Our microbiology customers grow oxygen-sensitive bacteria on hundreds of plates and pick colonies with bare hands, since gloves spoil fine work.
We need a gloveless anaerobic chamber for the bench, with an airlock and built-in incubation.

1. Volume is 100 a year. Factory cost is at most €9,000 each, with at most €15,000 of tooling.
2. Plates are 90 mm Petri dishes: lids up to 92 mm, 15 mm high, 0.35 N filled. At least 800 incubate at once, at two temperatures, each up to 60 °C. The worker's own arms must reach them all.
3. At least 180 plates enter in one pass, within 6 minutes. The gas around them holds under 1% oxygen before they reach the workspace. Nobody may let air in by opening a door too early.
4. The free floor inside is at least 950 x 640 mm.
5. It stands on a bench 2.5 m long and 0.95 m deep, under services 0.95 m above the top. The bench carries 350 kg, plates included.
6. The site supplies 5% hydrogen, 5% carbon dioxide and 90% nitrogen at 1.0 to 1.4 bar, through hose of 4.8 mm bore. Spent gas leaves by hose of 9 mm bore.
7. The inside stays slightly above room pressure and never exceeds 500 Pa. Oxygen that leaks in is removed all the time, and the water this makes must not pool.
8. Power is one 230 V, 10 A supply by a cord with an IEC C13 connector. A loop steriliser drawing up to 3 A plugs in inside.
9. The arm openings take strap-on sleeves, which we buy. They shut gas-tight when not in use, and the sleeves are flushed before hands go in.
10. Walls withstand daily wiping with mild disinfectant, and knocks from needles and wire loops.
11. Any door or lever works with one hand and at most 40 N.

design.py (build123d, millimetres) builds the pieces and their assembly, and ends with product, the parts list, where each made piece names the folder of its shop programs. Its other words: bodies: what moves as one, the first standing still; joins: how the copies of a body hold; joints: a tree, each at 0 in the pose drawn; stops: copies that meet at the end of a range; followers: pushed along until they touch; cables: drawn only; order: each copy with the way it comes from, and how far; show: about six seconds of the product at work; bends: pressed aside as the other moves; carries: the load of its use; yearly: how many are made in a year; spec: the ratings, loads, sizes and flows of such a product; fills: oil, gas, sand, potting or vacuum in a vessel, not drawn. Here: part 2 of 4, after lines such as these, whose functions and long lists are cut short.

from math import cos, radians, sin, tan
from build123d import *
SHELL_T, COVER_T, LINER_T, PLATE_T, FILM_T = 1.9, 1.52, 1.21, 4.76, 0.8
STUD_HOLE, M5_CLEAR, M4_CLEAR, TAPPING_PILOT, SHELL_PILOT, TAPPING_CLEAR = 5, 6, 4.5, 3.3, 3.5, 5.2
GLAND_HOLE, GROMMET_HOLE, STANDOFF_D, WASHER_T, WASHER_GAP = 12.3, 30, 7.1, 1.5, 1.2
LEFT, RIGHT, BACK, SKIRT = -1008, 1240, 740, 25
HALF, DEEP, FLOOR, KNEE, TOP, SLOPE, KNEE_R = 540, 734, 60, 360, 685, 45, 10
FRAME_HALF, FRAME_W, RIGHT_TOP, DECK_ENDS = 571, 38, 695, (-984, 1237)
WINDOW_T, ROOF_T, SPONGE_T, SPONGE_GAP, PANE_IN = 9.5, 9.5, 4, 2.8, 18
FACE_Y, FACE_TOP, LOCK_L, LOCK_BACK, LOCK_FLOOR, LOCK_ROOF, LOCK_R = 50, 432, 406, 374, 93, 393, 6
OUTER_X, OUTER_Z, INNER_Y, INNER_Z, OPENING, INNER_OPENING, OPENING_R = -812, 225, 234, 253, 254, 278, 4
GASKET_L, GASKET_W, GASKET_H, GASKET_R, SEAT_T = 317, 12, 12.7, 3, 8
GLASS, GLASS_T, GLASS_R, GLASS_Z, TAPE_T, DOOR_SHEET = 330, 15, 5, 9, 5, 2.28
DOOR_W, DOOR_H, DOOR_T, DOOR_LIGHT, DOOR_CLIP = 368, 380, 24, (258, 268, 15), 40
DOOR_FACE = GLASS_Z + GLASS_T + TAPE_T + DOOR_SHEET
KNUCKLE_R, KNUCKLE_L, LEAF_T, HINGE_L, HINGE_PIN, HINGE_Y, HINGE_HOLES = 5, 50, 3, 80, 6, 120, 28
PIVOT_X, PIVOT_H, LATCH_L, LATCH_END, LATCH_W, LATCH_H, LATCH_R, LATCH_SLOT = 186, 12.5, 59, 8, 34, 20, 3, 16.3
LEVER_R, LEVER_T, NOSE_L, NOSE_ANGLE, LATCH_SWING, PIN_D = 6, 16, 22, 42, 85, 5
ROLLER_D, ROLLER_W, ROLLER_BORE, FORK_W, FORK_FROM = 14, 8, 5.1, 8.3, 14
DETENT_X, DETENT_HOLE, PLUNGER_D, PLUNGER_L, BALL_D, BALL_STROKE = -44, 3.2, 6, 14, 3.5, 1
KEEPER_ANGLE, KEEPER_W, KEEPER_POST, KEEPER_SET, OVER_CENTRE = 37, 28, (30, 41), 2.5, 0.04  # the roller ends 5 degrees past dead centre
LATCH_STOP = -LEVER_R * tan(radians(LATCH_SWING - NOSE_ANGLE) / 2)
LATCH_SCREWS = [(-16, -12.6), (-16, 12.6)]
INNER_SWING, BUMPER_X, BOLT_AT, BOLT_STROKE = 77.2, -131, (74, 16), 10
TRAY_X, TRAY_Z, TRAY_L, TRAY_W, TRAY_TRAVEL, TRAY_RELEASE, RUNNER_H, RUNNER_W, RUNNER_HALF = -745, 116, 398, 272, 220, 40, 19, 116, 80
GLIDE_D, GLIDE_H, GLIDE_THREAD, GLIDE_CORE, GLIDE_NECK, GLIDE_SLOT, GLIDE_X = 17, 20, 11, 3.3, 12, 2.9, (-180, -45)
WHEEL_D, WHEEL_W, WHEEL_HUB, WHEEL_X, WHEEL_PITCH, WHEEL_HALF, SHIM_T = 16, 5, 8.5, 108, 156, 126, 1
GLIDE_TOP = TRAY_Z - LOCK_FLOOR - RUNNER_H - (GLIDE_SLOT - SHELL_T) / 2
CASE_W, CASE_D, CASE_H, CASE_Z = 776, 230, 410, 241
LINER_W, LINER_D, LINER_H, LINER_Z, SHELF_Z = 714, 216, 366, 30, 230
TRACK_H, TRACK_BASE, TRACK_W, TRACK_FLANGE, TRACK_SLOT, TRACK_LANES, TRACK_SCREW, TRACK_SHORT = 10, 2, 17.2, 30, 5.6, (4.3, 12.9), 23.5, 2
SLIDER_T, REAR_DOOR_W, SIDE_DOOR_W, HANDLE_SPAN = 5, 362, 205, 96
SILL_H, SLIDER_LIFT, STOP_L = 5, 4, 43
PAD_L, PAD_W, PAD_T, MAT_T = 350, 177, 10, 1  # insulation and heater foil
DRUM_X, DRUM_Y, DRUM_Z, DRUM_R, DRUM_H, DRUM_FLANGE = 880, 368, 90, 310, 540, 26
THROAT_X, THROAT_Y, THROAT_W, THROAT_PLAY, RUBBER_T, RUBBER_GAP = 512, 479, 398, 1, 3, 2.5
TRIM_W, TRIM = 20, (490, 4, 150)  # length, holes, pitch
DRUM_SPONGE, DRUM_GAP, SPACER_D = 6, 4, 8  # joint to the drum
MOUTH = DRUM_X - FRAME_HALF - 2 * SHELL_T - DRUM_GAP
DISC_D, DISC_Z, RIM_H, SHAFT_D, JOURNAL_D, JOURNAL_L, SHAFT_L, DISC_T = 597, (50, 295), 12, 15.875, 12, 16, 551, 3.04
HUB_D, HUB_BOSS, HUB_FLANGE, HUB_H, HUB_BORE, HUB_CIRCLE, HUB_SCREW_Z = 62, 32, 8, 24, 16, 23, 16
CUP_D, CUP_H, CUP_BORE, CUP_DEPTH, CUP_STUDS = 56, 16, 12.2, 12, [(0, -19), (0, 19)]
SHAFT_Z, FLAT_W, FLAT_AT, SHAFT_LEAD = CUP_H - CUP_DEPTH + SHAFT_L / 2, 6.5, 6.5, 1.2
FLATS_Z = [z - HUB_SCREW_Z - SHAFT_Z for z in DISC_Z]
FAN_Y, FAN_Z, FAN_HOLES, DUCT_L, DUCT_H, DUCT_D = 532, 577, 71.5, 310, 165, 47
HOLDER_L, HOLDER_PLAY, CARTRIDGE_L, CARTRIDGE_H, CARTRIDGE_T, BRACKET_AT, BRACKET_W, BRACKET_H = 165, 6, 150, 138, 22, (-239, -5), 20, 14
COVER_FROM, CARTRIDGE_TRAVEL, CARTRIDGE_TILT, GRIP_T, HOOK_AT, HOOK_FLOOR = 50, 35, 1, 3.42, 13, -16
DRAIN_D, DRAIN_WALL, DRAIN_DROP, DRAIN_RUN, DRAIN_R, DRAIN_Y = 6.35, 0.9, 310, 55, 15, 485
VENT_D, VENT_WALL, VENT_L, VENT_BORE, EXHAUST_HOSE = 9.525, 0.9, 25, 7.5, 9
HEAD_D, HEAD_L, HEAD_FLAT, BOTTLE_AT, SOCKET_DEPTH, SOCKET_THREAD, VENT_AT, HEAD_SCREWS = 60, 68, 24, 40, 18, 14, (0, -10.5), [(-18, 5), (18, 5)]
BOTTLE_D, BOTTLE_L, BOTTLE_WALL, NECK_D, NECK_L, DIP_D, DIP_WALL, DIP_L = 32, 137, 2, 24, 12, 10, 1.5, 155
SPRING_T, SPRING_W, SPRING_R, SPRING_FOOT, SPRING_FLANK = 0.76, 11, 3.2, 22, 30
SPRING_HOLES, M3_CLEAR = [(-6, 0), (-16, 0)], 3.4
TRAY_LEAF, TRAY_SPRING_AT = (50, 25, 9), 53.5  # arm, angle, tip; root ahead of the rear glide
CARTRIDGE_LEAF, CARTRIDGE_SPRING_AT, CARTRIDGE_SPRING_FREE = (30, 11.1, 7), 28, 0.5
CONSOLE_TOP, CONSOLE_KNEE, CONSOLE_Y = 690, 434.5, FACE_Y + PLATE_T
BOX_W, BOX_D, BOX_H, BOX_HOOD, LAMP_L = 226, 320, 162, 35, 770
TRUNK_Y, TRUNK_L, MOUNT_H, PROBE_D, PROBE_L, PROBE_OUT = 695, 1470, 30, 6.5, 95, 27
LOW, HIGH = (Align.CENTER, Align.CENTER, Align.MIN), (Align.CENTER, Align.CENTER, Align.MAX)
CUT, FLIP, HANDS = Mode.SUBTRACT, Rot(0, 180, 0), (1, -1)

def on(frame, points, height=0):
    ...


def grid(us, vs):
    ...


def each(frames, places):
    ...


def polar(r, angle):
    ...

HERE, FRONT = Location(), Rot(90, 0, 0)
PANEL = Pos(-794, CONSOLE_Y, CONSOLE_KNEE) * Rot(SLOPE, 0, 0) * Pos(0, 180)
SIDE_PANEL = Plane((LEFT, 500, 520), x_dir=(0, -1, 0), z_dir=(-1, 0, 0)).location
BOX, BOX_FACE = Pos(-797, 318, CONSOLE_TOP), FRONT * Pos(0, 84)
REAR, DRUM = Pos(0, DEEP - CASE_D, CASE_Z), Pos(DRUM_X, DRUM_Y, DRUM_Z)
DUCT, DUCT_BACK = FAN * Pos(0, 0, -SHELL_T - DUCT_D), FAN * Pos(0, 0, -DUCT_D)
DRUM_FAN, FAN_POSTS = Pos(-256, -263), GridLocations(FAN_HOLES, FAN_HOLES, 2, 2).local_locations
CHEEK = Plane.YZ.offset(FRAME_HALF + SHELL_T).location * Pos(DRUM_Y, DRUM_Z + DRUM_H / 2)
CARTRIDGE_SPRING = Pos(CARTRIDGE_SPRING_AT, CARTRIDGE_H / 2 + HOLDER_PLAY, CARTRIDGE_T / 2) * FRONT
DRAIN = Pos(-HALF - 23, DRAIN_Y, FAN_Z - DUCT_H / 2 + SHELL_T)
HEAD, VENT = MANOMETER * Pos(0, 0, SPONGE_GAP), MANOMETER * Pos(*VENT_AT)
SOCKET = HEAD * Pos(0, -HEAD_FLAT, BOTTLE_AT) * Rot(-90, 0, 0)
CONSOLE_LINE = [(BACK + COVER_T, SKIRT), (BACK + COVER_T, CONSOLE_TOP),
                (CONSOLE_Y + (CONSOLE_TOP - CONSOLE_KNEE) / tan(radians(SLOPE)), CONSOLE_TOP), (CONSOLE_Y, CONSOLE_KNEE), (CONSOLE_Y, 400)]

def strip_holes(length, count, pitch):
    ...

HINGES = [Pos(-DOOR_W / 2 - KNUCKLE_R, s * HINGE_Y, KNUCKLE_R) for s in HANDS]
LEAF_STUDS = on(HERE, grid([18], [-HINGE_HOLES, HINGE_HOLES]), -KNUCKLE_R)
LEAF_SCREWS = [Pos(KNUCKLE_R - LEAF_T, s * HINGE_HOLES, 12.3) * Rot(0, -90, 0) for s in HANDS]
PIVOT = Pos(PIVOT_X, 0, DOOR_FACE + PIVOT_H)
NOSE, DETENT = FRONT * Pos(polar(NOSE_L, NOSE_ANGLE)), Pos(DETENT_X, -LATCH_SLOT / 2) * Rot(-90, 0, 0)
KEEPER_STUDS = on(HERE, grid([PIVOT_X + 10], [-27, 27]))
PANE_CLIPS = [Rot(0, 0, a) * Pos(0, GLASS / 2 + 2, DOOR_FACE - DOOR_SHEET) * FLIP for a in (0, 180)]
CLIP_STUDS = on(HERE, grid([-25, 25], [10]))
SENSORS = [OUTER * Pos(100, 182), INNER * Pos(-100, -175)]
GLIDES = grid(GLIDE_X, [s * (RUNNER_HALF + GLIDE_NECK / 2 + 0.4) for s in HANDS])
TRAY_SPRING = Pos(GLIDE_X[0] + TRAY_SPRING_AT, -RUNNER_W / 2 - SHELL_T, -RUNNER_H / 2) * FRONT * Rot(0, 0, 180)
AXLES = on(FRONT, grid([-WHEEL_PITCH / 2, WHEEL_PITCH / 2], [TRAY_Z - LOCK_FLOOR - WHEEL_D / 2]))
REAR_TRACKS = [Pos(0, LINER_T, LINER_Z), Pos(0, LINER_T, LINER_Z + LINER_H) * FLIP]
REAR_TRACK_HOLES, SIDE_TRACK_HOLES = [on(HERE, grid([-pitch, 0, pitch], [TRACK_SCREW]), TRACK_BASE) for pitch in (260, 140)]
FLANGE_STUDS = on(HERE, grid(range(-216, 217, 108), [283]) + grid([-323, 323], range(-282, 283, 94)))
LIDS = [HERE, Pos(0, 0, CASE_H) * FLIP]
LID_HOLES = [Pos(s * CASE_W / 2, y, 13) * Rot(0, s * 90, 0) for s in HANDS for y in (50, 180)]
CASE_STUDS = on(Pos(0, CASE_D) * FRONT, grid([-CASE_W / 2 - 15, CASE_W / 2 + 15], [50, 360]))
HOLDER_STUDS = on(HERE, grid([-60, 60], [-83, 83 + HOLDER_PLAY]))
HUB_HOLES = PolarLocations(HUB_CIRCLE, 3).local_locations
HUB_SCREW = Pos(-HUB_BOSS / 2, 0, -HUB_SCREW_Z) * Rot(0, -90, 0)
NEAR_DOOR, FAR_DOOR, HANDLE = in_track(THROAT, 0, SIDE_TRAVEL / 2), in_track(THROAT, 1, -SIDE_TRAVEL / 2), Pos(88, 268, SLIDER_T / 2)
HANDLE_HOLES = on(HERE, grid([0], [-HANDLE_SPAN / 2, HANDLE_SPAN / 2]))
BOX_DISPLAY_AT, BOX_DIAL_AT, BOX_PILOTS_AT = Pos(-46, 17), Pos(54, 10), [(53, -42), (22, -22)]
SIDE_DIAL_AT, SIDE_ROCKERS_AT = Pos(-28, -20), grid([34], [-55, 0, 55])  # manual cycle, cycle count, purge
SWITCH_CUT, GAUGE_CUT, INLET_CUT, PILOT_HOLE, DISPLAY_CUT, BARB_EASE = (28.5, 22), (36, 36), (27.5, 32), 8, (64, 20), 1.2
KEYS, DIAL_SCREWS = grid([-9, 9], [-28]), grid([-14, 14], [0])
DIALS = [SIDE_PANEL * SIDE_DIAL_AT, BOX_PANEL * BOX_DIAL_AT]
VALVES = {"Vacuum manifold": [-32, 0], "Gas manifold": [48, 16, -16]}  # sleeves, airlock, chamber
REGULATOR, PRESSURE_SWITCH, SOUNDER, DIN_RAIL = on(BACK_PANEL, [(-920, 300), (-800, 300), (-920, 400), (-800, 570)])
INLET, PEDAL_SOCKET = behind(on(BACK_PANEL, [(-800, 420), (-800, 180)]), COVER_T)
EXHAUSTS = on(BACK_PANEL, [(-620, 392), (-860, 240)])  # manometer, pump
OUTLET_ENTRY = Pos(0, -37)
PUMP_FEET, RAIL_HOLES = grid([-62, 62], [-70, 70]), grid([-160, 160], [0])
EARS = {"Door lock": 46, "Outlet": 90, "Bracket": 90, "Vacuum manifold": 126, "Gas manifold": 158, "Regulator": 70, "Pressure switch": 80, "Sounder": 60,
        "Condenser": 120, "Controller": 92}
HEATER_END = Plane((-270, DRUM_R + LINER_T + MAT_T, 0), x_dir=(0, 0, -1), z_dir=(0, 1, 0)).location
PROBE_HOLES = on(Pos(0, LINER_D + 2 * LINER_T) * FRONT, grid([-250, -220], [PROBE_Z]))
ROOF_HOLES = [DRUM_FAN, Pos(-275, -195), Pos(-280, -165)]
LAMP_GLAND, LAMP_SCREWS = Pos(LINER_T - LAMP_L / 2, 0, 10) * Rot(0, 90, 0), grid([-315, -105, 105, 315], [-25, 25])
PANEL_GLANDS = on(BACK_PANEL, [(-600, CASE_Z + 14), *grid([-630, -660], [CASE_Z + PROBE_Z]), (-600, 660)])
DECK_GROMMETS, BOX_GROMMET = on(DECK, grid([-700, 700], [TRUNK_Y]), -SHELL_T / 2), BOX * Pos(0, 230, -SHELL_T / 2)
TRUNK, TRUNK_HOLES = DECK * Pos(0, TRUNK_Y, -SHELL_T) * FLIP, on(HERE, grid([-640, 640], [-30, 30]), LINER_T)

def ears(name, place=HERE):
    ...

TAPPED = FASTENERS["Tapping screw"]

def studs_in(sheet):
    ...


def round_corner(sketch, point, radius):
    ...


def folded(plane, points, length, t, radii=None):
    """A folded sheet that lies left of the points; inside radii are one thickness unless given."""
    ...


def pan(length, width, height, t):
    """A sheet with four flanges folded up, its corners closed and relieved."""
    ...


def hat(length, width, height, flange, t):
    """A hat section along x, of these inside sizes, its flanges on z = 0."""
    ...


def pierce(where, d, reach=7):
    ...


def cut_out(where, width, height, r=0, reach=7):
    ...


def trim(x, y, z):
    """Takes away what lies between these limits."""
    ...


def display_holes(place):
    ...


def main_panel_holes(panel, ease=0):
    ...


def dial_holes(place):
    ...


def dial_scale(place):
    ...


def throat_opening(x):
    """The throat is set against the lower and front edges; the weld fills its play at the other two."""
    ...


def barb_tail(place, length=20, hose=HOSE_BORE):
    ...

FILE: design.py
def make_airlock_gasket():
    """One mitred side of the spliced loop of soft closed-cell silicone sponge, 35 kPa when latched."""
    with BuildPart() as gasket:
        with BuildSketch(Plane.YZ):
            RectangleRounded(GASKET_W, GASKET_H, GASKET_R)
        extrude(amount=GASKET_L / 2, both=True)
        for s in HANDS:
            split(bisect_by=Plane((s * (GASKET_L - GASKET_W) / 2, 0), z_dir=(-s, 1, 0)))
    return gasket.part


def make_pane_seat():
    """Under vacuum the pane lands on this ring, which spares gasket and hinges"""
    with BuildPart() as seat:
        with BuildSketch():
            RectangleRounded(GASKET_L - 2 * GASKET_W - 1, GASKET_L - 2 * GASKET_W - 1, 2)
            RectangleRounded(INNER_OPENING, INNER_OPENING, OPENING_R, mode=CUT)
        extrude(amount=SEAT_T)
    return seat.part


def door_frame():
    with BuildPart() as door:
        add(Pos(0, 0, DOOR_FACE) * FLIP * pan(DOOR_W, DOOR_H, DOOR_T, DOOR_SHEET))
        cut_out([Pos(0, 0, DOOR_FACE)], *DOOR_LIGHT)
        pierce(each(HINGES, LEAF_SCREWS), 5.4)
        pierce(each(PANE_CLIPS, CLIP_STUDS), STUD_HOLE)
        pierce(on(PIVOT, LATCH_SCREWS, -PIVOT_H), M4_CLEAR)
    return door.part


def make_outer_door():
    with BuildPart() as door:
        add(door_frame())
        cut_out([Pos(DOOR_W / 2, -BOLT_AT[0], BOLT_AT[1]) * Rot(0, 90, 0)], 9, 14)  # for the lock's bolt
    return door.part


def make_inner_door():
    corner = Pos((DOOR_W - DOOR_CLIP) / 2, (DOOR_CLIP - DOOR_H) / 2) * Rot(0, 0, -SLOPE)  # cut off to clear the sloping window
    with BuildPart() as door:
        add(door_frame())
        trim((DOOR_W / 2 - DOOR_CLIP - 3.5, DOOR_W), (-DOOR_H, DOOR_CLIP + 3.5 - DOOR_H / 2), (0, DOOR_FACE))
        add(corner * folded(Plane.XZ.offset(-27), [(0, DOOR_FACE - DOOR_T), (0, DOOR_FACE), (-35, DOOR_FACE)], 54, DOOR_SHEET))
        cut_out([Pos(BOLT_AT[0], -DOOR_H / 2, BOLT_AT[1]) * FRONT], 14, 9)  # for the lock's bolt
    return door.part


def make_door_pane(t=GLASS_T):
    with BuildPart() as pane:
        with BuildSketch():
            RectangleRounded(GLASS, GLASS, GLASS_R)
        extrude(amount=t)
    return pane.part


def make_glazing_pad():
    """Soft sponge, on which the pane floats in its frame."""
    with BuildPart() as pad:
        add(make_door_pane(TAPE_T))
        cut_out([HERE], DOOR_LIGHT[0] - 6, DOOR_LIGHT[1] - 6, DOOR_LIGHT[2] - 3)
    return pad.part


def make_pane_clip():
    """Stands clear of the glass, and keeps it in the door if the pad lets go"""
    lip = TAPE_T + GLASS_T + 1.5
    with BuildPart() as clip:
        add(folded(Plane.YZ.offset(-35), [(-7, lip), (0, lip), (0, 0), (17, 0)], 70, LINER_T))
        pierce(CLIP_STUDS, M5_CLEAR)
    return clip.part


def make_fixed_leaf():
    with BuildPart() as leaf:
        with Locations((8, 0, -KNUCKLE_R)):
            Box(40, HINGE_L, LEAF_T, align=LOW)
        with Locations((-9, 0, -KNUCKLE_R)):
            Box(6, 44, 2 * KNUCKLE_R - LEAF_T, align=LOW)  # heel: the other leaf lands on it at 90 degrees
        with Locations(FRONT):
            Cylinder(KNUCKLE_R, HINGE_L)
            Cylinder(KNUCKLE_R + 0.3, KNUCKLE_L + 0.2, mode=CUT)
            Cylinder(HINGE_PIN / 2, HINGE_L)
        pierce(LEAF_STUDS, M5_CLEAR)
    return leaf.part


def make_moving_leaf():
    with BuildPart() as leaf:
        with Locations((KNUCKLE_R - LEAF_T / 2, 0, 21)):
            Box(LEAF_T, HINGE_L, 21 - KNUCKLE_R, align=HIGH)
            Box(LEAF_T, KNUCKLE_L, 21, align=HIGH)
        with Locations(FRONT):
            Cylinder(KNUCKLE_R, KNUCKLE_L)
            Hole(HINGE_PIN / 2 + 0.04)
        pierce(LEAF_SCREWS, M4_CLEAR)
    return leaf.part


def make_latch_body():
    """About the pivot. The slot's floor stops the lever when shut, and its end when open."""
    with BuildPart() as body:
        with BuildSketch(Plane((LATCH_END - LATCH_L / 2, 0, -PIVOT_H))):
            RectangleRounded(LATCH_L, LATCH_W, LATCH_R)
        extrude(amount=LATCH_H)
        trim((-LATCH_L, LATCH_END), (-LATCH_SLOT / 2, LATCH_SLOT / 2), (-LEVER_R, LATCH_H))
        trim((LATCH_STOP, LATCH_END), (-LATCH_SLOT / 2, LATCH_SLOT / 2), (-PIVOT_H, 0))
        pierce([FRONT], PIN_D - 0.02, LATCH_W)
        pierce([DETENT], PLUNGER_D, 10)  # M6
        pierce(on(HERE, LATCH_SCREWS, -PIVOT_H), 4, 10)  # M4
        pierce(on(HERE, LATCH_SCREWS, -PIVOT_H), 3.3, 13)
    return body.part


def make_latch_lever():
    with BuildPart() as lever:
        with BuildSketch():
            with BuildLine():
                FilletPolyline(polar(NOSE_L, NOSE_ANGLE), (0, 0), (-54, 0), (-104, 14), (-120, 14), radius=11)
                offset(amount=LEVER_R)
            make_face()
            Circle(LEVER_R)
            Circle(PIN_D / 2 + 0.05, mode=CUT)
        extrude(amount=LEVER_T / 2, both=True)
        pierce([Pos(polar(NOSE_L, NOSE_ANGLE))], PIN_D - 0.02, LEVER_T)
        pierce([Pos(DETENT_X, 0)], DETENT_HOLE, LEVER_T)  # the ball holds the lever shut while vacuum unloads it
        with Locations(Rot(0, 0, NOSE_ANGLE) * Pos(FORK_FROM + ROLLER_D, 0)):
            Box(2 * ROLLER_D, ROLLER_D, FORK_W, mode=CUT)
    return lever.part


def make_latch_roller():
    return make_ring(ROLLER_D, ROLLER_BORE, ROLLER_W, Align.CENTER)


def make_keeper():
    """About the latch's pivot. The roller runs up the slanted face and draws the door onto its gasket."""
    inner, outer = KEEPER_POST
    touch, foot = polar(NOSE_L + ROLLER_D / 2 - OVER_CENTRE, KEEPER_ANGLE), PLATE_T - DOOR_FACE - PIVOT_H
    tip = touch + polar(3.5, KEEPER_ANGLE + 90)
    throat = (inner, touch.Y - (inner - touch.X) / tan(radians(KEEPER_ANGLE)))
    with BuildPart() as keeper:
        with BuildSketch() as hook:
            Polygon((inner, foot), (outer, foot), (outer, tip.Y + 5), (tip.X, tip.Y + 5), tip, throat, align=None)
            for corner, r in ((throat, 7.5), (tip, 2), ((tip.X, tip.Y + 5), 2), ((outer, tip.Y + 5), 5)):
                round_corner(hook, corner, r)
        extrude(amount=KEEPER_W / 2, both=True)
    return keeper.part


def make_keeper_plate():
    """It is slid in its slots until the latched pane stands 1 off its seat."""
    with BuildPart() as plate:
        with BuildSketch(Plane((PIVOT_X + 21.5, 0))):
            RectangleRounded(44, 74, 4)
        extrude(amount=PLATE_T)
        with BuildSketch(*KEEPER_STUDS):
            SlotCenterToCenter(2 * KEEPER_SET, 5.3)
        extrude(amount=PLATE_T, mode=CUT)
    return plate.part


def make_tray():
    """For twelve stacks of eighteen 90 mm dishes."""
    with BuildPart() as tray:
        add(pan(TRAY_L, TRAY_W, 14, COVER_T))
        with Locations(((TRAY_L - COVER_T) / 2, 0, 14)):
            Box(COVER_T, 90, 30, align=LOW)  # pull
        fillet(tray.edges().filter_by(Axis.X).group_by(Axis.Z)[-1], 8)
        cut_out([Plane.YZ.offset(TRAY_L / 2).location * Pos(0, 26)], 70, 22, 8)
        pierce(on(HERE, GLIDES), 4)
    return tray.part


def make_tray_runner():
    """Guides the glides and holds them down. The notches' ends stop them, and at the scallops the tray lifts out"""
    first, last = GLIDE_X[0] - GLIDE_NECK / 2, GLIDE_X[1] + TRAY_TRAVEL + GLIDE_NECK / 2
    with BuildPart() as runner:
        add(FLIP * hat(TRAY_L - 6, RUNNER_W, RUNNER_H - SHELL_T, 36, SHELL_T))
        cut_out(on(HERE, grid([(first + last) / 2], [-RUNNER_HALF - 15, RUNNER_HALF + 15])), last - first, 30, 2)
        pierce(on(Pos(TRAY_RELEASE, 0), grid(GLIDE_X, [-RUNNER_HALF - 27.5, RUNNER_HALF + 27.5])), 60)
        pierce(on(TRAY_SPRING, SPRING_HOLES), M3_CLEAR)
    return runner.part


def leaf_spring(arm, angle, tip):
    crest = polar(arm, angle)
    with BuildPart() as spring:
        add(folded(Plane.XZ.offset(-SPRING_W / 2), [(-SPRING_FOOT, 0), (0, 0), crest, crest + polar(tip, -SPRING_FLANK)], SPRING_W, SPRING_T, [SPRING_R] * 2))
        pierce(on(HERE, SPRING_HOLES), M3_CLEAR)
    return spring.part


def make_tray_spring():
    """A detent: its tip bears on a rear glide and keeps the tray at home, off the inner door's pane"""
    return leaf_spring(*TRAY_LEAF)


def make_wheel_rail():
    length = WHEEL_PITCH + WHEEL_D
    with BuildPart() as rail:
        add(folded(Plane.YZ.offset(-length / 2), [(-18, 0), (SHELL_T, 0), (SHELL_T, TRAY_Z - LOCK_FLOOR - 1)], length, SHELL_T))
        pierce(AXLES, STUD_HOLE)
    return rail.part


def make_tray_glide():
    with BuildPart() as glide:
        Cylinder(GLIDE_D / 2, GLIDE_H, align=HIGH)
        with Locations((0, 0, -GLIDE_TOP)):
            Cylinder(GLIDE_D / 2, GLIDE_SLOT, align=HIGH, mode=CUT)
            Cylinder(GLIDE_NECK / 2, GLIDE_SLOT, align=HIGH)
        Hole(GLIDE_CORE / 2)
        Hole(2, GLIDE_THREAD)  # M4
    return glide.part


# ---- Rear incubator, about the middle of its lower front edge

def make_rear_case():
    x, y = CASE_W / 2, CASE_D - LINER_T
    with BuildPart() as case:
        add(folded(Plane.XY, [(-x - 26, y), (-x, y), (-x, 0), (x, 0), (x, y), (x + 26, y)], CASE_H, LINER_T))
        cut_out([FRONT * Pos(0, LINER_Z + LINER_H / 2)], LINER_W, LINER_H)
        pierce(each(LIDS, LID_HOLES), TAPPING_CLEAR)
        pierce(CASE_STUDS, 7)
    return case.part


def make_case_lid():
    x = CASE_W / 2 - LINER_T
    with BuildPart() as lid:
        add(folded(Plane.XZ.offset(0.5 - CASE_D), [(-x, 22), (-x, 0), (x, 0), (x, 22)], CASE_D - 3, LINER_T))
        pierce(LID_HOLES, TAPPING_PILOT)
    return lid.part


def make_rear_liner():
    """Welded to its sides, it is a closed tub that keeps spills from the heaters."""
    y, z = LINER_T + LINER_D, LINER_Z + LINER_H
    with BuildPart() as liner:
        add(folded(Plane.YZ.offset(-LINER_W / 2), [(LINER_T, z), (y, z), (y, LINER_Z), (LINER_T, LINER_Z)], LINER_W, LINER_T))
        pierce(PROBE_HOLES, 9)
        pierce(each(REAR_TRACKS, REAR_TRACK_HOLES), TAPPING_PILOT)
        pierce(each([REAR.inverse()], studs_in("Rear liner")), STUD_HOLE)
    return liner.part


def make_liner_side():
    with BuildPart() as side:
        with Locations((0, LINER_T / 2)):
            Box(LINER_H + 2 * LINER_T, LINER_D + LINER_T, LINER_T, align=LOW)
    return side.part


def make_shelf_rail():
    return folded(Plane.XZ.offset(-90), [(0, -16), (0, 0), (-24, 0)], 180, LINER_T)


def make_shelf():
    """Warm gas rises through the slots along its back edge."""
    with BuildPart() as shelf:
        add(folded(Plane.YZ.offset(-354), [(-93, -12), (-93, 0), (93, 0), (93, -12)], 708, LINER_T))
        cut_out(on(HERE, grid([-220, 220], [78])), 60, 12, 5)
    return shelf.part


def make_floor_plate():
    """Stands loose on the heated floor; warm gas rises through its slots."""
    with BuildPart() as plate:
        add(folded(Plane.YZ.offset(-354), [(35, 0), (35, 10), (211, 10), (211, 0)], 708, LINER_T))
        with BuildSketch(), Locations(grid([-200, -100, 0, 100, 200], [55, 70, 176, 191])):
            SlotOverall(60, 5)
        extrude(amount=20, mode=CUT)
    return plate.part


def make_door_holder():
    """The port doors are parked in it, their bolts in the notches."""
    with BuildPart() as holder:
        add(Rot(180, 0, 90) * hat(220, 594, 29, 15, SHELL_T))
        with BuildSketch(Plane.XY.offset(-29)), Locations((-147, -110), (147, -110)):
            Polygon((-26, 0), (26, 0), (8, 40), (8, 90), (-8, 90), (-8, 40), align=None)
        extrude(amount=-SHELL_T, mode=CUT)
    return holder.part


def make_insulation_pad():
    with BuildPart() as pad:
        Box(PAD_L, PAD_W, PAD_T, align=LOW)
    return pad.part


def track_section(height):
    grooves = [(lane + s * TRACK_SLOT / 2, z) for lane in TRACK_LANES[::-1] for s, z in ((1, height), (1, TRACK_BASE), (-1, TRACK_BASE), (-1, height))]
    return [(0, 0), (TRACK_FLANGE, 0), (TRACK_FLANGE, TRACK_BASE), (TRACK_W, TRACK_BASE), (TRACK_W, height), *grooves, (0, height)]


def make_track(span, holes, height):
    with BuildPart() as track:
        with BuildSketch(Plane.YZ):
            Polygon(*track_section(height), align=None)
        extrude(amount=span / 2 - TRACK_SHORT, both=True)
        pierce(holes, TAPPING_CLEAR)
    return track.part


def make_door_stop():
    """Stops the door in the back lane before its finger hole goes behind the other door"""
    with BuildPart() as stop:
        Box(STOP_L, 10, SLIDER_T, align=(Align.CENTER, Align.MIN, Align.CENTER))
    return stop.part


def slider(width, opening):
    """Lifted into its upper track, it swings out over the sill."""
    Box(width, opening - 2 * TRACK_BASE - SLIDER_LIFT, SLIDER_T, align=(Align.CENTER, Align.MIN, Align.CENTER))


def make_rear_door():
    with BuildPart() as door:
        slider(REAR_DOOR_W, LINER_H)
        pierce([Pos(28 - REAR_DOOR_W / 2, 32)], 20)  # finger hole
    return door.part


# ---- Side incubator, about the carousel's axis

def make_throat_half():
    """Two of them join the workspace to the drum and carry its door tracks."""
    x, length = THROAT_W / 2, FRAME_HALF + SHELL_T - THROAT_X
    with BuildPart() as throat:
        add(folded(Plane.XZ.offset(-length), [(x, DRUM_H / 2), (x, 0), (-x, 0), (-x, DRUM_H / 2)], length, SHELL_T))
        pierce(SIDE_TRACK_HOLES, SHELL_PILOT)
    return throat.part


def make_throat_trim():
    with BuildPart() as strip:
        with BuildSketch():
            RectangleRounded(TRIM[0], TRIM_W, 3)
        extrude(amount=LINER_T)
        pierce(strip_holes(*TRIM), M5_CLEAR)
    return strip.part


def make_far_side_door():
    with BuildPart() as door:
        slider(SIDE_DOOR_W, DRUM_H)
        pierce([Pos(28 - SIDE_DOOR_W / 2, 160)], 20)  # finger hole
    return door.part


def make_near_side_door():
    with BuildPart() as door:
        slider(SIDE_DOOR_W, DRUM_H)
        pierce(each([HANDLE], HANDLE_HOLES), 5)
    return door.part


def make_door_pull():
    with BuildPart() as pull:
        Box(SLIDER_T, 400, 24, align=LOW)
        chamfer(pull.edges().filter_by(Axis.X).group_by(Axis.Z)[-1], 16)
    return pull.part


def make_door_handle():
    with BuildPart() as handle:
        Box(14, HANDLE_SPAN + 16, 32, align=LOW)
        Box(14, HANDLE_SPAN - 12, 24, align=LOW, mode=CUT)
        fillet(handle.edges().filter_by(Axis.X).filter_by_position(Axis.Z, 1, 32), 4)
        pierce(HANDLE_HOLES, 4, 12)
    return handle.part


def drum_outline(r, mouth=MOUTH):
    with BuildSketch() as outline:
        with BuildLine():
            Polyline((0, r), (-mouth, r), (-mouth, -r), (0, -r))
            ThreePointArc((0, -r), (r, 0), (0, r))
        make_face()
    return outline.sketch


def make_drum_wall(r=DRUM_R, t=LINER_T, mouth=MOUTH):
    with BuildPart() as wall:
        with BuildSketch():
            add(drum_outline(r + t, mouth))
            add(drum_outline(r, mouth), mode=CUT)
        extrude(amount=DRUM_H)
    return wall.part


def make_drum_jacket():  # insulation
    return make_drum_wall(DRUM_R + LINER_T + MAT_T, PAD_T, 250)


def make_drum_plate():
    with BuildPart() as plate:
        with BuildSketch():
            add(drum_outline(DRUM_R + LINER_T))
        extrude(amount=-SHELL_T)
        pierce(on(HERE, CUP_STUDS), STUD_HOLE)
    return plate.part


def make_drum_roof():
    with BuildPart() as roof:
        add(make_drum_plate())
        pierce([HERE], 17)
        pierce(each([DRUM_FAN], FAN_POSTS), STANDOFF_D)
        pierce(ROOF_HOLES, GLAND_HOLE)
    return roof.part


def make_cup_gasket():
    with BuildPart() as gasket:
        Cylinder(CUP_D / 2, RUBBER_T, align=LOW)
        Hole(8.5)
        pierce(on(HERE, CUP_STUDS), 5.5)
    return gasket.part


def make_drum_gasket(t=DRUM_SPONGE, hole=SPACER_D + 0.5):
    """Soft sponge, squeezed by a third when the flange lands on its spacers."""
    with BuildPart() as gasket:
        with BuildSketch():
            RectangleRounded(2 * (DRUM_R + DRUM_FLANGE), DRUM_H + 2 * DRUM_FLANGE, 6)
            Rectangle(2 * DRUM_R, DRUM_H, mode=CUT)
        extrude(amount=t)
        pierce(FLANGE_STUDS, hole)
    return gasket.part


def make_drum_flange():
    with BuildPart() as flange:
        add(make_drum_gasket(SHELL_T, M5_CLEAR))
        pierce(each([CHEEK.inverse()], studs_in("Drum flange")), STUD_HOLE)
    return flange.part


def make_drum_channel():
    height = DRUM_Z - SHELL_T - FLOOR
    with BuildPart() as channel:
        add(folded(Plane.XZ.offset(-305), [(-50, height), (-50, 0), (50, 0), (50, height)], 610, SHELL_T))
        pierce([HERE], CUP_D + 6)
    return channel.part


def make_bearing_cup():
    with BuildPart() as cup:
        Cylinder(CUP_D / 2, CUP_H, align=HIGH)
        Hole(CUP_BORE / 2, CUP_DEPTH)
        with Locations(CUP_STUDS):
            Hole(5.5 / 2)
    return cup.part


def make_carousel_shaft():
    with BuildPart() as shaft:
        Cylinder(SHAFT_D / 2, SHAFT_L - 2 * JOURNAL_L)
        chamfer(shaft.edges().filter_by(GeomType.CIRCLE), SHAFT_LEAD)
        Cylinder(JOURNAL_D / 2, SHAFT_L)
        rims = shaft.edges().sort_by(Axis.Z)
        chamfer([rims[0], rims[-1]], 1)
        for z in FLATS_Z:  # the set screws stand in these notches, which set the discs' heights
            trim((-SHAFT_D, -FLAT_AT), (-SHAFT_D, SHAFT_D), (z - FLAT_W / 2, z + FLAT_W / 2))
    return shaft.part


def make_carousel_hub():
    with BuildPart() as hub:
        Cylinder(HUB_D / 2, HUB_FLANGE, align=HIGH)
        Cylinder(HUB_BOSS / 2, HUB_H, align=HIGH)
        Hole(HUB_BORE / 2)
        pierce(HUB_HOLES, 4, HUB_FLANGE)  # M4
        pierce([HUB_SCREW], 6, 10)  # M6
    return hub.part


def make_carousel_disc():
    with BuildPart() as disc:
        Cylinder(DISC_D / 2 - LINER_T, DISC_T, align=LOW)
        Hole(8.5)
        pierce(HUB_HOLES, M4_CLEAR)
    return disc.part


def make_carousel_rim():
    with BuildPart() as rim:
        Cylinder(DISC_D / 2, RIM_H, align=LOW)
        Hole(DISC_D / 2 - LINER_T)
    return rim.part


# ---- Catalyst, condenser duct and manometer

def make_duct():
    """Leads gas past the cold plate to the fan; its corners are welded shut"""
    with BuildPart() as duct:
        add(pan(DUCT_L, DUCT_H, DUCT_D, SHELL_T))
        pierce(each([DUCT.inverse()], studs_in("Duct")), STUD_HOLE)
        pierce(FAN_POSTS, STANDOFF_D)
        pierce([DUCT.inverse() * DRAIN], DRAIN_D + 0.1)
        pierce([HERE], GLAND_HOLE)
    return duct.part


def bent_tube(points, radius, d, bore):
    with BuildPart() as tube:
        with BuildLine() as path:
            FilletPolyline(*points, radius=radius)
        with BuildSketch(Plane(points[0], z_dir=Vector(points[1]) - Vector(points[0]))):
            Circle(d / 2)
            Circle(bore / 2, mode=CUT)
        sweep(path=path.line)
    return tube.part


def make_drain_tube():
    return bent_tube([(0, 0, 0), (0, 0, -DRAIN_DROP), (DRAIN_RUN, 0, -DRAIN_DROP)], DRAIN_R, DRAIN_D, DRAIN_D - 2 * DRAIN_WALL)


def make_drain_spout():
    """Turns the condensate down into the user's beaker"""
    return bent_tube([(-12, 0, 0), (16, 0, 0), (16, 0, -40)], 14, 9, 6)


def grille():
    with GridLocations(32, 12.5, 4, 10):
        Box(24, 8, 60, mode=CUT)


def make_catalyst_holder():
    """Two tracks, and a flared cover over the cartridge's far end."""
    inside, depth = CARTRIDGE_H + HOLDER_PLAY, CARTRIDGE_T + 3
    with BuildPart() as holder:
        add(Pos(0, HOLDER_PLAY / 2) * hat(HOLDER_L, inside, depth, 23, LINER_T))
        trim((-HOLDER_L, COVER_FROM), (-inside, inside), (depth - 3, depth + 3))
        flare = [Vector(COVER_FROM - 3, depth) + polar(10, 150), (COVER_FROM - 3, depth), (COVER_FROM, depth)]
        add(folded(Plane.XZ.offset(-63), flare, 120, LINER_T))
        pierce(HOLDER_STUDS, M5_CLEAR)
        pierce(on(CARTRIDGE_SPRING, SPRING_HOLES), M3_CLEAR)
    return holder.part


def make_cartridge_spring():
    """Lies under the upper track and presses the cartridge onto the lower one"""
    return leaf_spring(*CARTRIDGE_LEAF)


def make_cartridge_pan():
    with BuildPart() as cartridge:
        add(pan(CARTRIDGE_L, CARTRIDGE_H, CARTRIDGE_T, LINER_T))
        grille()
    return cartridge.part


def make_cartridge_lid():
    with BuildPart() as lid:
        Box(CARTRIDGE_L, CARTRIDGE_H, LINER_T, align=LOW)
        grille()
    return lid.part


def make_cartridge_handle():
    """A pistol grip; the notch in its stem drops over the bracket's hook"""
    edge, hook, seat = -CARTRIDGE_L / 2, BRACKET_AT[0] + HOOK_AT - LINER_T / 2, BRACKET_AT[1] + HOOK_FLOOR
    low, high, front, rear, heel = seat - 4, seat + 12, hook - 52, hook - 28, -112
    with BuildPart() as handle:
        with BuildSketch() as outline:
            Polygon((edge + 12, 20), (edge, 20), (edge, high), (front, high), (front, heel), (rear, heel), (rear, low), (edge, low), (edge, -54), (edge + 12, -54), align=None)
            for corner, r in (((front, high), 20), ((front, heel), 10), ((rear, heel), 10), ((rear, low), 10), ((edge, low), 10), ((edge, high), 10)):
                round_corner(outline, corner, r)
            with Locations((hook, low)):
                Rectangle(4, 2 * (seat - low), mode=CUT)
        extrude(amount=GRIP_T)
    return handle.part


def make_catalyst():
    with BuildPart() as catalyst:
        Box(CARTRIDGE_L - 5, CARTRIDGE_H - 5, CARTRIDGE_T - LINER_T, align=LOW)
    return catalyst.part


def make_handle_bracket():
    stem, half = CARTRIDGE_T + LINER_T + GRIP_T / 2, GRIP_T / 2 + 0.4
    with BuildPart() as bracket:
        add(Rot(0, 0, 90) * hat(BRACKET_W, 64, BRACKET_H, 22, LINER_T))
        add(folded(Plane.YZ.offset(HOOK_FLOOR - 10), [(-HOOK_AT, 38), (-HOOK_AT, BRACKET_H), (0, BRACKET_H)], 28, LINER_T))
        with BuildSketch(Plane.XZ.offset(HOOK_AT)), Locations((HOOK_FLOOR, stem)):
            Polygon((0, -half), (10, -half), (18, -half - 4), (18, 15), (0, 15), align=None)
        extrude(amount=-LINER_T, mode=CUT)
        pierce(ears("Bracket"), M5_CLEAR)
    return bracket.part


def make_manometer_head():
    """Chamber gas goes down the dip tube, through the water, and out by the vent in the wall."""
    socket = HEAD.inverse() * SOCKET
    with BuildPart() as head:
        Cylinder(HEAD_D / 2, HEAD_L, align=LOW)
        split(bisect_by=Plane(socket))
        pierce([socket], NECK_D, SOCKET_THREAD)  # M24 x 2
        pierce([socket], NECK_D - 2, SOCKET_DEPTH)
        pierce([socket], DIP_D + 0.1, HEAD_D)
        pierce(on(HERE, [VENT_AT]), VENT_BORE, BOTTLE_AT)
        pierce(on(HERE, HEAD_SCREWS), 4, 11)  # M4
        pierce(on(HERE, HEAD_SCREWS), 3.3, 14)
    return head.part


def make_manometer_gasket():
    with BuildPart() as gasket:
        Cylinder(HEAD_D / 2 + 5, SPONGE_T, align=LOW)
        pierce(on(HERE, HEAD_SCREWS), M4_CLEAR)
        pierce(on(HERE, [VENT_AT]), VENT_BORE + 0.5)
    return gasket.part


BOTTLE_OUTER = [(0, -BOTTLE_L), (BOTTLE_D / 2, -BOTTLE_L, 6), (BOTTLE_D / 2, -NECK_L, 2), (NECK_D / 2, -NECK_L), (NECK_D / 2, 0)]
BOTTLE_INNER = [(0, BOTTLE_WALL - BOTTLE_L), (BOTTLE_D / 2 - BOTTLE_WALL, BOTTLE_WALL - BOTTLE_L, 4),
                (BOTTLE_D / 2 - BOTTLE_WALL, -NECK_L - 2.5, 2), (NECK_D / 2 - 3, -NECK_L - 2.5, 2), (NECK_D / 2 - 3, 0)]


def make_manometer_bottle():
    profile = BOTTLE_OUTER + BOTTLE_INNER[::-1]
    with BuildPart() as bottle:
        with BuildSketch(Plane.XZ) as wall:
            Polygon(*[p[:2] for p in profile], align=None)
            for r, z, radius in [p for p in profile if len(p) == 3]:
                round_corner(wall, (r, z), radius)
        revolve()
    return bottle.part


def make_ring(d, bore, length, align=LOW):
    """Tubes, rollers, spacers, washers and bearing rings."""
    with BuildPart() as ring:
        Cylinder(d / 2, length, align=align)
        Hole(bore / 2)
    return ring.part


def make_dip_tube():
    return make_ring(DIP_D, DIP_D - 2 * DIP_WALL, DIP_L, HIGH)


def make_vent_stub():  # takes the hose to the exhaust port
    return make_ring(VENT_D, VENT_D - 2 * VENT_WALL, VENT_L, HIGH)


# ---- Housings

def make_right_cheek():
    with BuildPart() as cheek:
        add(folded(Plane.XY.offset(FLOOR), [(FRAME_HALF, BACK - 4), (FRAME_HALF, SHELL_T), (FRAME_HALF + 24, SHELL_T)], RIGHT_TOP - FLOOR - 2 * COVER_T, SHELL_T))
        throat_opening(FRAME_HALF)
        pierce(studs_in("Right cheek"), STUD_HOLE)
        pierce(TAPPED["right cover"], SHELL_PILOT)
    return cheek.part


def make_right_cover():
    front, back = SHELL_T - COVER_T, BACK + COVER_T
    with BuildPart() as cover:
        add(folded(Plane.YZ.offset(FRAME_HALF), [(back, SKIRT), (back, RIGHT_TOP), (front, RIGHT_TOP), (front, SKIRT)], RIGHT - FRAME_HALF, COVER_T))
        pierce(TAPPED["right cover"], TAPPING_CLEAR)
        pierce(studs_in("Right cover"), STUD_HOLE)
    return cover.part


def make_right_end():
    with BuildPart() as end:
        Box(COVER_T, BACK - SHELL_T, RIGHT_TOP - COVER_T - SKIRT, align=(Align.MAX, Align.MIN, Align.MIN))
        fillet(end.edges().filter_by(Axis.X), COVER_T)
    return end.part


def make_cable_trunk():
    """Covers the side incubator's cables and capillary under the deck"""
    with BuildPart() as trunk:
        add(hat(TRUNK_L, 44, 26, 15, LINER_T))
        pierce(TRUNK_HOLES, TAPPING_CLEAR)
    return trunk.part


def make_console():
    with BuildPart() as console:
        add(folded(Plane.YZ.offset(LEFT), CONSOLE_LINE, -FRAME_HALF - 0.5 - LEFT, COVER_T))
        with Locations((-HALF, BACK, SKIRT)):
            Box(40, COVER_T, TOP - SKIRT, align=(Align.MAX, Align.MIN, Align.MIN))  # the back laps the shell
        trim((LEFT, LEFT + 24), (0, CONSOLE_Y + 2), (0, CONSOLE_KNEE - 4))
        cut_out(SENSORS[:1], 30, 30)
        cut_out([PANEL * Pos(212, 90)], 5, 48, 2)
        main_panel_holes(PANEL)
        pierce(studs_in("Console"), STUD_HOLE)
        pierce(TAPPED["console"][:2] + TAPPED["box"], TAPPING_PILOT)
        pierce(TAPPED["console"][2:] + TAPPED["side cover"], TAPPING_CLEAR)
        cut_out([INLET], *INLET_CUT)
        cut_out([PEDAL_SOCKET], *SWITCH_CUT)
        pierce([REGULATOR], 14)
        pierce(PANEL_GLANDS + EXHAUSTS, GLAND_HOLE)
        pierce([BOX_GROMMET], GROMMET_HOLE)
    return console.part

def make_side_cover():
    middle = Plane.YZ.offset(LEFT).location * Pos((CONSOLE_Y + BACK) / 2, (SKIRT + CONSOLE_TOP - COVER_T) / 2)
    with BuildPart() as cover:
        add(middle * pan(BACK - CONSOLE_Y, CONSOLE_TOP - COVER_T - SKIRT, 22, COVER_T))
        trim((LEFT, LEFT + 30), (0, CONSOLE_Y + 2 * COVER_T), (CONSOLE_KNEE - 10, CONSOLE_TOP))
        trim((LEFT, LEFT + 30), (0, CONSOLE_LINE[2][0] + 10), (CONSOLE_TOP - 3 * COVER_T, CONSOLE_TOP))
        trim((LEFT, LEFT + 30), (BACK - 2 * COVER_T, BACK), (CONSOLE_TOP - 3 * COVER_T, CONSOLE_TOP))
        split(bisect_by=Plane(PANEL).offset(-2), keep=Keep.BOTTOM)
        with BuildSketch(Plane(middle)), Locations(grid([90, 230], range(-250, -80, 20)) + grid([-100, 250], range(60, 190, 20))):
            SlotOverall(100, 5)  # vents for pump and condenser
        extrude(amount=COVER_T, mode=CUT)
        cut_out(on(SIDE_PANEL, SIDE_ROCKERS_AT), *SWITCH_CUT)
        dial_holes(DIALS[0])
        pierce(studs_in("Side cover"), STUD_HOLE)
        pierce(TAPPED["side cover"], TAPPING_PILOT)
    return cover.part


def make_box_chassis():
    with BuildPart() as chassis:
        add(Pos(0, BOX_D / 2) * pan(BOX_W, BOX_D, 22, COVER_T))
        with Locations((0, COVER_T / 2, 22), (0, BOX_D - COVER_T / 2, 22)):
            Box(BOX_W, COVER_T, BOX_H - 22 - COVER_T, align=LOW)
        display_holes(BOX_FACE * BOX_DISPLAY_AT)
        dial_holes(BOX_FACE * BOX_DIAL_AT)
        pierce(on(BOX_FACE, BOX_PILOTS_AT), PILOT_HOLE)
        pierce(each([BOX.inverse()], studs_in("Box chassis")), STUD_HOLE)
        pierce(each([BOX.inverse()], TAPPED["box"]), TAPPING_CLEAR)
        pierce(each([BOX.inverse()], TAPPED["hood"]), TAPPING_PILOT)
        pierce([BOX.inverse() * BOX_GROMMET], 42)
    return chassis.part


def make_box_hood():
    x = BOX_W / 2
    with BuildPart() as hood:
        add(folded(Plane.XZ.offset(-BOX_D), [(-x, 0.5), (-x, BOX_H), (x, BOX_H), (x, 0.5)], BOX_D + BOX_HOOD, COVER_T))
        with BuildSketch(Plane.YZ):
            Polygon((-BOX_HOOD, 0), (-2, 0), (-BOX_HOOD, BOX_H - 8), align=None)
        extrude(amount=BOX_W, both=True, mode=CUT)
        pierce(each([BOX.inverse()], TAPPED["hood"]), TAPPING_CLEAR)
        pierce(each([BOX.inverse()], studs_in("Box hood")), STUD_HOLE)
    return hood.part


def film(width, height):
    with BuildPart() as sheet:
        with BuildSketch():
            RectangleRounded(width, height, 6)
        extrude(amount=FILM_T)
    return sheet.part


def make_main_overlay():
    with BuildPart() as overlay:
        add(film(340, 290))
        main_panel_holes(HERE, BARB_EASE)
    return overlay.part


def make_box_overlay():
    with BuildPart() as overlay:
        add(film(208, 110))
        display_holes(BOX_DISPLAY_AT)
        dial_scale(BOX_DIAL_AT)
        pierce(on(HERE, BOX_PILOTS_AT), PILOT_HOLE + BARB_EASE)
    return overlay.part


def make_side_overlay():
    with BuildPart() as overlay:
        add(film(130, 170))
        dial_scale(SIDE_DIAL_AT)
        cut_out(on(HERE, SIDE_ROCKERS_AT), SWITCH_CUT[0] + BARB_EASE, SWITCH_CUT[1])
    return overlay.part


def make_lamp_housing():
    with BuildPart() as housing:
        add(Pos(0, 0, 24) * FLIP * pan(LAMP_L, 150, 24, LINER_T))
        cut_out(on(FRONT, grid(range(-328, 329, 82), [13])), 62, 4, 1.5, 80)
        pierce(on(HERE, LAMP_SCREWS, 24), TAPPING_CLEAR)
        pierce([LAMP_GLAND], GLAND_HOLE)
    return housing.part


# ---- Bought units, drawn to their outside sizes

# Each place carries a pair of terminal tabs
TABS = {
    "Switch": on(FLIP, grid([0], [-6, 6]), 17), "Gauge": on(FLIP, [(0, 10)], 30), "Pilot": [FLIP * Pos(0, 0, 22)],
    "Inlet": on(FLIP, grid([0], [-6, 8]), 24), "Controller": on(HERE, grid([-24, 0, 24], [-25, 5]), 40),
    "Thermostat": on(FLIP, grid([-14, 14], [0]), 30), "Plc": on(HERE, grid(range(-52, 53, 8), [-38, 38]), 48),
    "Supply": on(HERE, [(0, -50), (0, 50), (12, -50)], 113), "Terminals": on(HERE, grid([-24, -12, 0, 12, 24], [-15, 15]), 40),
    "Relay": on(Rot(0, 0, 90), grid([-38, 38], [0]), 76), "Earth bar": on(HERE, grid([-18, -6, 6, 18], [-15, 15]), 40),
    "Floor heater": [Pos(320, 0, 8)], "Wall heater": [Pos(-LINER_W / 2 - 9.5, 208, 60) * Rot(0, -90, 0)], "Drum heater": [HEATER_END * Pos(-140, 0, 7.5)],
    "Probe": [HERE], "Pump": on(HERE, grid([-10, 10], [70]), 112), **{name: on(HERE, grid(valves, [0]), 70) for name, valves in VALVES.items()},
    "Pressure switch": [Pos(0, 15, 35)], "Sounder": [Pos(0, 14, 18)], "Condenser": [Pos(44, 0, 10)], "Sensor": [FLIP * Pos(0, 0, 24)],
    "Door lock": [Pos(14, 14, 14) * Rot(0, 90, 0)], "Outlet": on(OUTLET_ENTRY * FLIP, grid([0, 14], [0]), -24), "Fan": [FLIP], "Led panel": [Pos(-365, 0, 10) * Rot(0, -90, 0)],
}


def tabs(name):
    with Locations(*TABS[name]), GridLocations(4, 0, 2, 1):
        Box(0.8, 4.8, 6, align=LOW)


def eared(name, length, width, height):
    """A case with two lugs for studs."""
    Box(length, width, height, align=LOW)
    Box(EARS[name] + 14, 16, 2, align=LOW)
    pierce(ears(name), M5_CLEAR)


def snap_in(rim, cut, depth, panel=COVER_T + FILM_T):
    """A case that snaps into a cut-out from the front."""
    with BuildPart() as case:
        Box(*rim, align=LOW)
        chamfer(case.edges().group_by(Axis.Z)[-1], 1)
        Box(cut[0] - 0.4, cut[1] - 0.4, depth, align=HIGH)
        with BuildSketch(Plane.XZ):
            Polygon((cut[0] / 2 - 0.5, -panel - 6), (cut[0] / 2 + 0.5, -panel), (-cut[0] / 2 - 0.5, -panel), (0.5 - cut[0] / 2, -panel - 6), align=None)
        extrude(amount=4, both=True)
    return case.part


def make_switch():
    with BuildPart() as switch:
        add(snap_in((31, 25, 2.2), SWITCH_CUT, 17))
        Box(25, 18.2, 14, mode=CUT)
        with Locations(FRONT):
            Cylinder(1.5, 20)
        tabs("Switch")
    return switch.part


def make_rocker():
    with BuildPart() as rocker:
        with BuildSketch(Plane.XZ):
            Polygon((-11, -3), (11, -3), (11, 6), (0, 4.5), (-11, 6), align=None, rotation=8)
            Circle(1.55, mode=CUT)
        extrude(amount=9, both=True)
    return rocker.part


def make_vacuum_switch():
    with BuildPart() as gauge:
        add(snap_in((40, 40, 7), GAUGE_CUT, 30))
        cut_out([Pos(0, 5, 7)], 30, 21, reach=1)
        with Locations(on(HERE, grid([-10, 0, 10], [-12]), 7)):
            Cylinder(3, 1.6)
        barb_tail(FLIP * Pos(0, -8, 30), 14)
        tabs("Gauge")
    return gauge.part


def make_vacuum_display():
    with BuildPart() as display:
        with Locations((0, 5, 7)):
            Box(30, 21, 1, align=HIGH)
    return display.part


def make_pilot_lamp():
    with BuildPart() as lamp:
        Cone(5.5, 4, 2, align=LOW)
        Cylinder(PILOT_HOLE / 2 - 0.1, 22, align=HIGH)
        with Locations((0, 0, -COVER_T - FILM_T)):
            Cone(PILOT_HOLE / 2 - 0.2, PILOT_HOLE / 2 + 0.35, 4, align=HIGH)
        tabs("Pilot")
    return lamp.part


def make_inlet():
    """IEC 60320 C14, with its fuse drawer."""
    with BuildPart() as inlet:
        add(snap_in((31, 36, 3), INLET_CUT, 24, COVER_T))
        with BuildSketch(Plane((0, 5, 3))):
            Polygon((-12.3, -8.3), (12.3, -8.3), (12.3, 3.3), (7.3, 8.3), (-7.3, 8.3), (-12.3, 3.3), align=None)
        extrude(amount=-16.5, mode=CUT)
        with Locations((-7, 3, -14), (7, 3, -14)):
            Box(2, 4, 12.5, align=LOW)
        with Locations((0, 7, -14)):
            Box(2, 4, 15.5, align=LOW)  # earth makes first
        cut_out([Pos(0, -10, 3)], 24, 8, reach=0.5)
        tabs("Inlet")
    return inlet.part


def make_pedal_socket():
    with BuildPart() as socket:
        add(snap_in((31, 25, 2.2), SWITCH_CUT, 17, COVER_T))
        pierce([HERE], 6.4, 14)
        tabs("Switch")
    return socket.part


def make_controller():
    """Stands behind the panel; its display and two keys come through."""
    with BuildPart() as controller:
        eared("Controller", 72, 30, 40)
        with Locations((0, -25)):
            Box(72, 30, 40, align=LOW)
        Box(DISPLAY_CUT[0] - 1, DISPLAY_CUT[1] - 1, COVER_T + FILM_T, align=HIGH)
        with Locations(KEYS):
            Cylinder(5.5, 3, align=HIGH)
        tabs("Controller")
    return controller.part


def make_thermostat():
    with BuildPart() as thermostat:
        with Locations((0, 0, -COVER_T)):
            Box(44, 36, 30 - COVER_T, align=HIGH)
        pierce([HERE], 6.1, 10)
        pierce(on(HERE, DIAL_SCREWS), 4, 8)
        tabs("Thermostat")
    return thermostat.part


def make_spindle():
    with BuildPart() as spindle:
        with Locations((0, 0, -10)):
            Cylinder(3, 30, align=LOW)
        trim((-3, 3), (1.5, 3), (6, 20))
    return spindle.part


def make_dial_knob():
    with BuildPart() as knob:
        with Locations((0, 0, 3)):
            Cone(19, 16, 3, align=LOW)
            Cylinder(14, 20, align=LOW)
        with Locations((0, 0, 7)), PolarLocations(14.6, 14):
            Cylinder(1.6, 16, align=LOW, mode=CUT)
        cut_out([Pos(0, 8, 23)], 1.2, 9, reach=0.5)  # pointer
        add(make_spindle(), mode=CUT)
    return knob.part


def make_din_rail():
    """Top-hat rail 35 x 7.5, EN 60715."""
    with BuildPart() as rail:
        add(Pos(0, 0, 7.5) * FLIP * hat(340, 25, 6.5, 5, 1))
        pierce(on(HERE, RAIL_HOLES), M5_CLEAR)
    return rail.part


def make_rail_unit(name, width, height, depth):
    with BuildPart() as unit:
        with Locations((0, 0, -4)):
            Box(width, height, depth + 4, align=LOW)
        Box(width, 35.1, 1, align=HIGH, mode=CUT)
        Box(width, 34, 4, align=HIGH, mode=CUT)
        tabs(name)
    return unit.part


def make_pump():
    with BuildPart() as pump:
        Box(144, 170, 2, align=LOW)
        Box(70, 120, 20, align=LOW)
        with Locations(Pos(0, 25, 62) * FRONT):
            Cylinder(48, 140)
        with Locations((0, 70, 112)):
            Box(40, 40, 14, align=HIGH)
        with Locations((0, -65, 12)):
            Box(96, 70, 140, align=LOW)
        barb_tail(Pos(25, -65, 152))
        barb_tail(Pos(-25, -65, 152), hose=EXHAUST_HOSE)
        pierce(on(HERE, PUMP_FEET), M5_CLEAR)
        tabs("Pump")
    return pump.part


def make_pump_mount():
    with BuildPart() as mount:
        with BuildSketch(Plane.XZ):
            Polygon((2.5, 0), (10, 0), (10, 3), (6, 15), (10, MOUNT_H - 3), (10, MOUNT_H), (2.5, MOUNT_H), (2.5, MOUNT_H + 10), (0, MOUNT_H + 10), (0, 11), (2.5, 11), align=None)
        revolve()
    return mount.part


def valve_ports(name):
    """Each valve's outlet, the gallery's port, and the other end of the first outlet, which is drilled through."""
    valves = VALVES[name]
    return [Pos(x, 20, 15) * Rot(-90, 0, 0) for x in (*valves, -valves[0])] + [Pos(valves[0], -20, 15) * FRONT]


def make_manifold(name):
    with BuildPart() as manifold:
        eared(name, EARS[name] - 24, 40, 30)
        with Locations(*TABS[name]):
            Box(26, 30, 40, align=HIGH)
        for port in valve_ports(name):
            barb_tail(port)
        tabs(name)
    return manifold.part


def make_exhaust_port():
    with BuildPart() as port:
        with BuildSketch():
            RegularPolygon(8.5, 6, major_radius=False)
        extrude(amount=4)
        Cylinder(6, 8, align=HIGH)
        for end in (Pos(0, 0, 4), FLIP * Pos(0, 0, 8)):
            barb_tail(end, 18, EXHAUST_HOSE)
        Hole(EXHAUST_HOSE / 2 - 1)
    return port.part


def make_regulator():
    with BuildPart() as regulator:
        eared("Regulator", 46, 46, 46)
        with Locations(Pos(0, -10, 25) * FRONT):
            Cylinder(18, 130)
        barb_tail(FLIP, 24, 4.8)  # gas inlet, for 3/16 inch hose
        barb_tail(Pos(0, 0, 46))
    return regulator.part


def make_pressure_switch():
    with BuildPart() as switch:
        eared("Pressure switch", 58, 58, 35)
        barb_tail(Pos(0, -12, 35))
        tabs("Pressure switch")
    return switch.part


def make_sounder():
    with BuildPart() as sounder:
        eared("Sounder", 38, 38, 18)
        pierce([Pos(0, 0, 18)], 6, 4)
        tabs("Sounder")
    return sounder.part


def make_condenser():
    with BuildPart() as condenser:
        eared("Condenser", 96, 96, 10)
        with GridLocations(11, 0, 8, 1):
            Box(2, 96, 45, align=LOW)
        with Locations((0, 0, 45)):
            Box(80, 80, 20, align=LOW)
            Cylinder(37, 20, align=LOW, mode=CUT)
            Cylinder(17, 20, align=LOW)
        tabs("Condenser")
    return condenser.part


def make_fan():
    with BuildPart() as fan:
        with BuildSketch():
            RectangleRounded(80, 80, 4)
            Circle(38.2, mode=CUT)
            Circle(17.5)
            with PolarLocations(28, 7):
                Rectangle(22, 1.5)
            with GridLocations(FAN_HOLES, FAN_HOLES, 2, 2):
                Circle(M4_CLEAR / 2, mode=CUT)
        extrude(amount=25)
        tabs("Fan")
    return fan.part


def make_outlet():
    with BuildPart() as outlet:
        eared("Outlet", 70, 110, 45)
        pierce([Pos(0, 0, 45)], 39, 17.5)  # CEE 7/3
        pierce(on(HERE, grid([-9.5, 9.5], [0]), 45), 5, 38)
        cut_out([OUTLET_ENTRY], 44, 28, reach=24)  # wired from behind
        with Locations((0, 0, 45.5)):
            Box(56, 56, 3, align=LOW)
        with Locations((0, 28, 46)):
            Cylinder(3, 40, rotation=(0, 90, 0))
        tabs("Outlet")
    return outlet.part
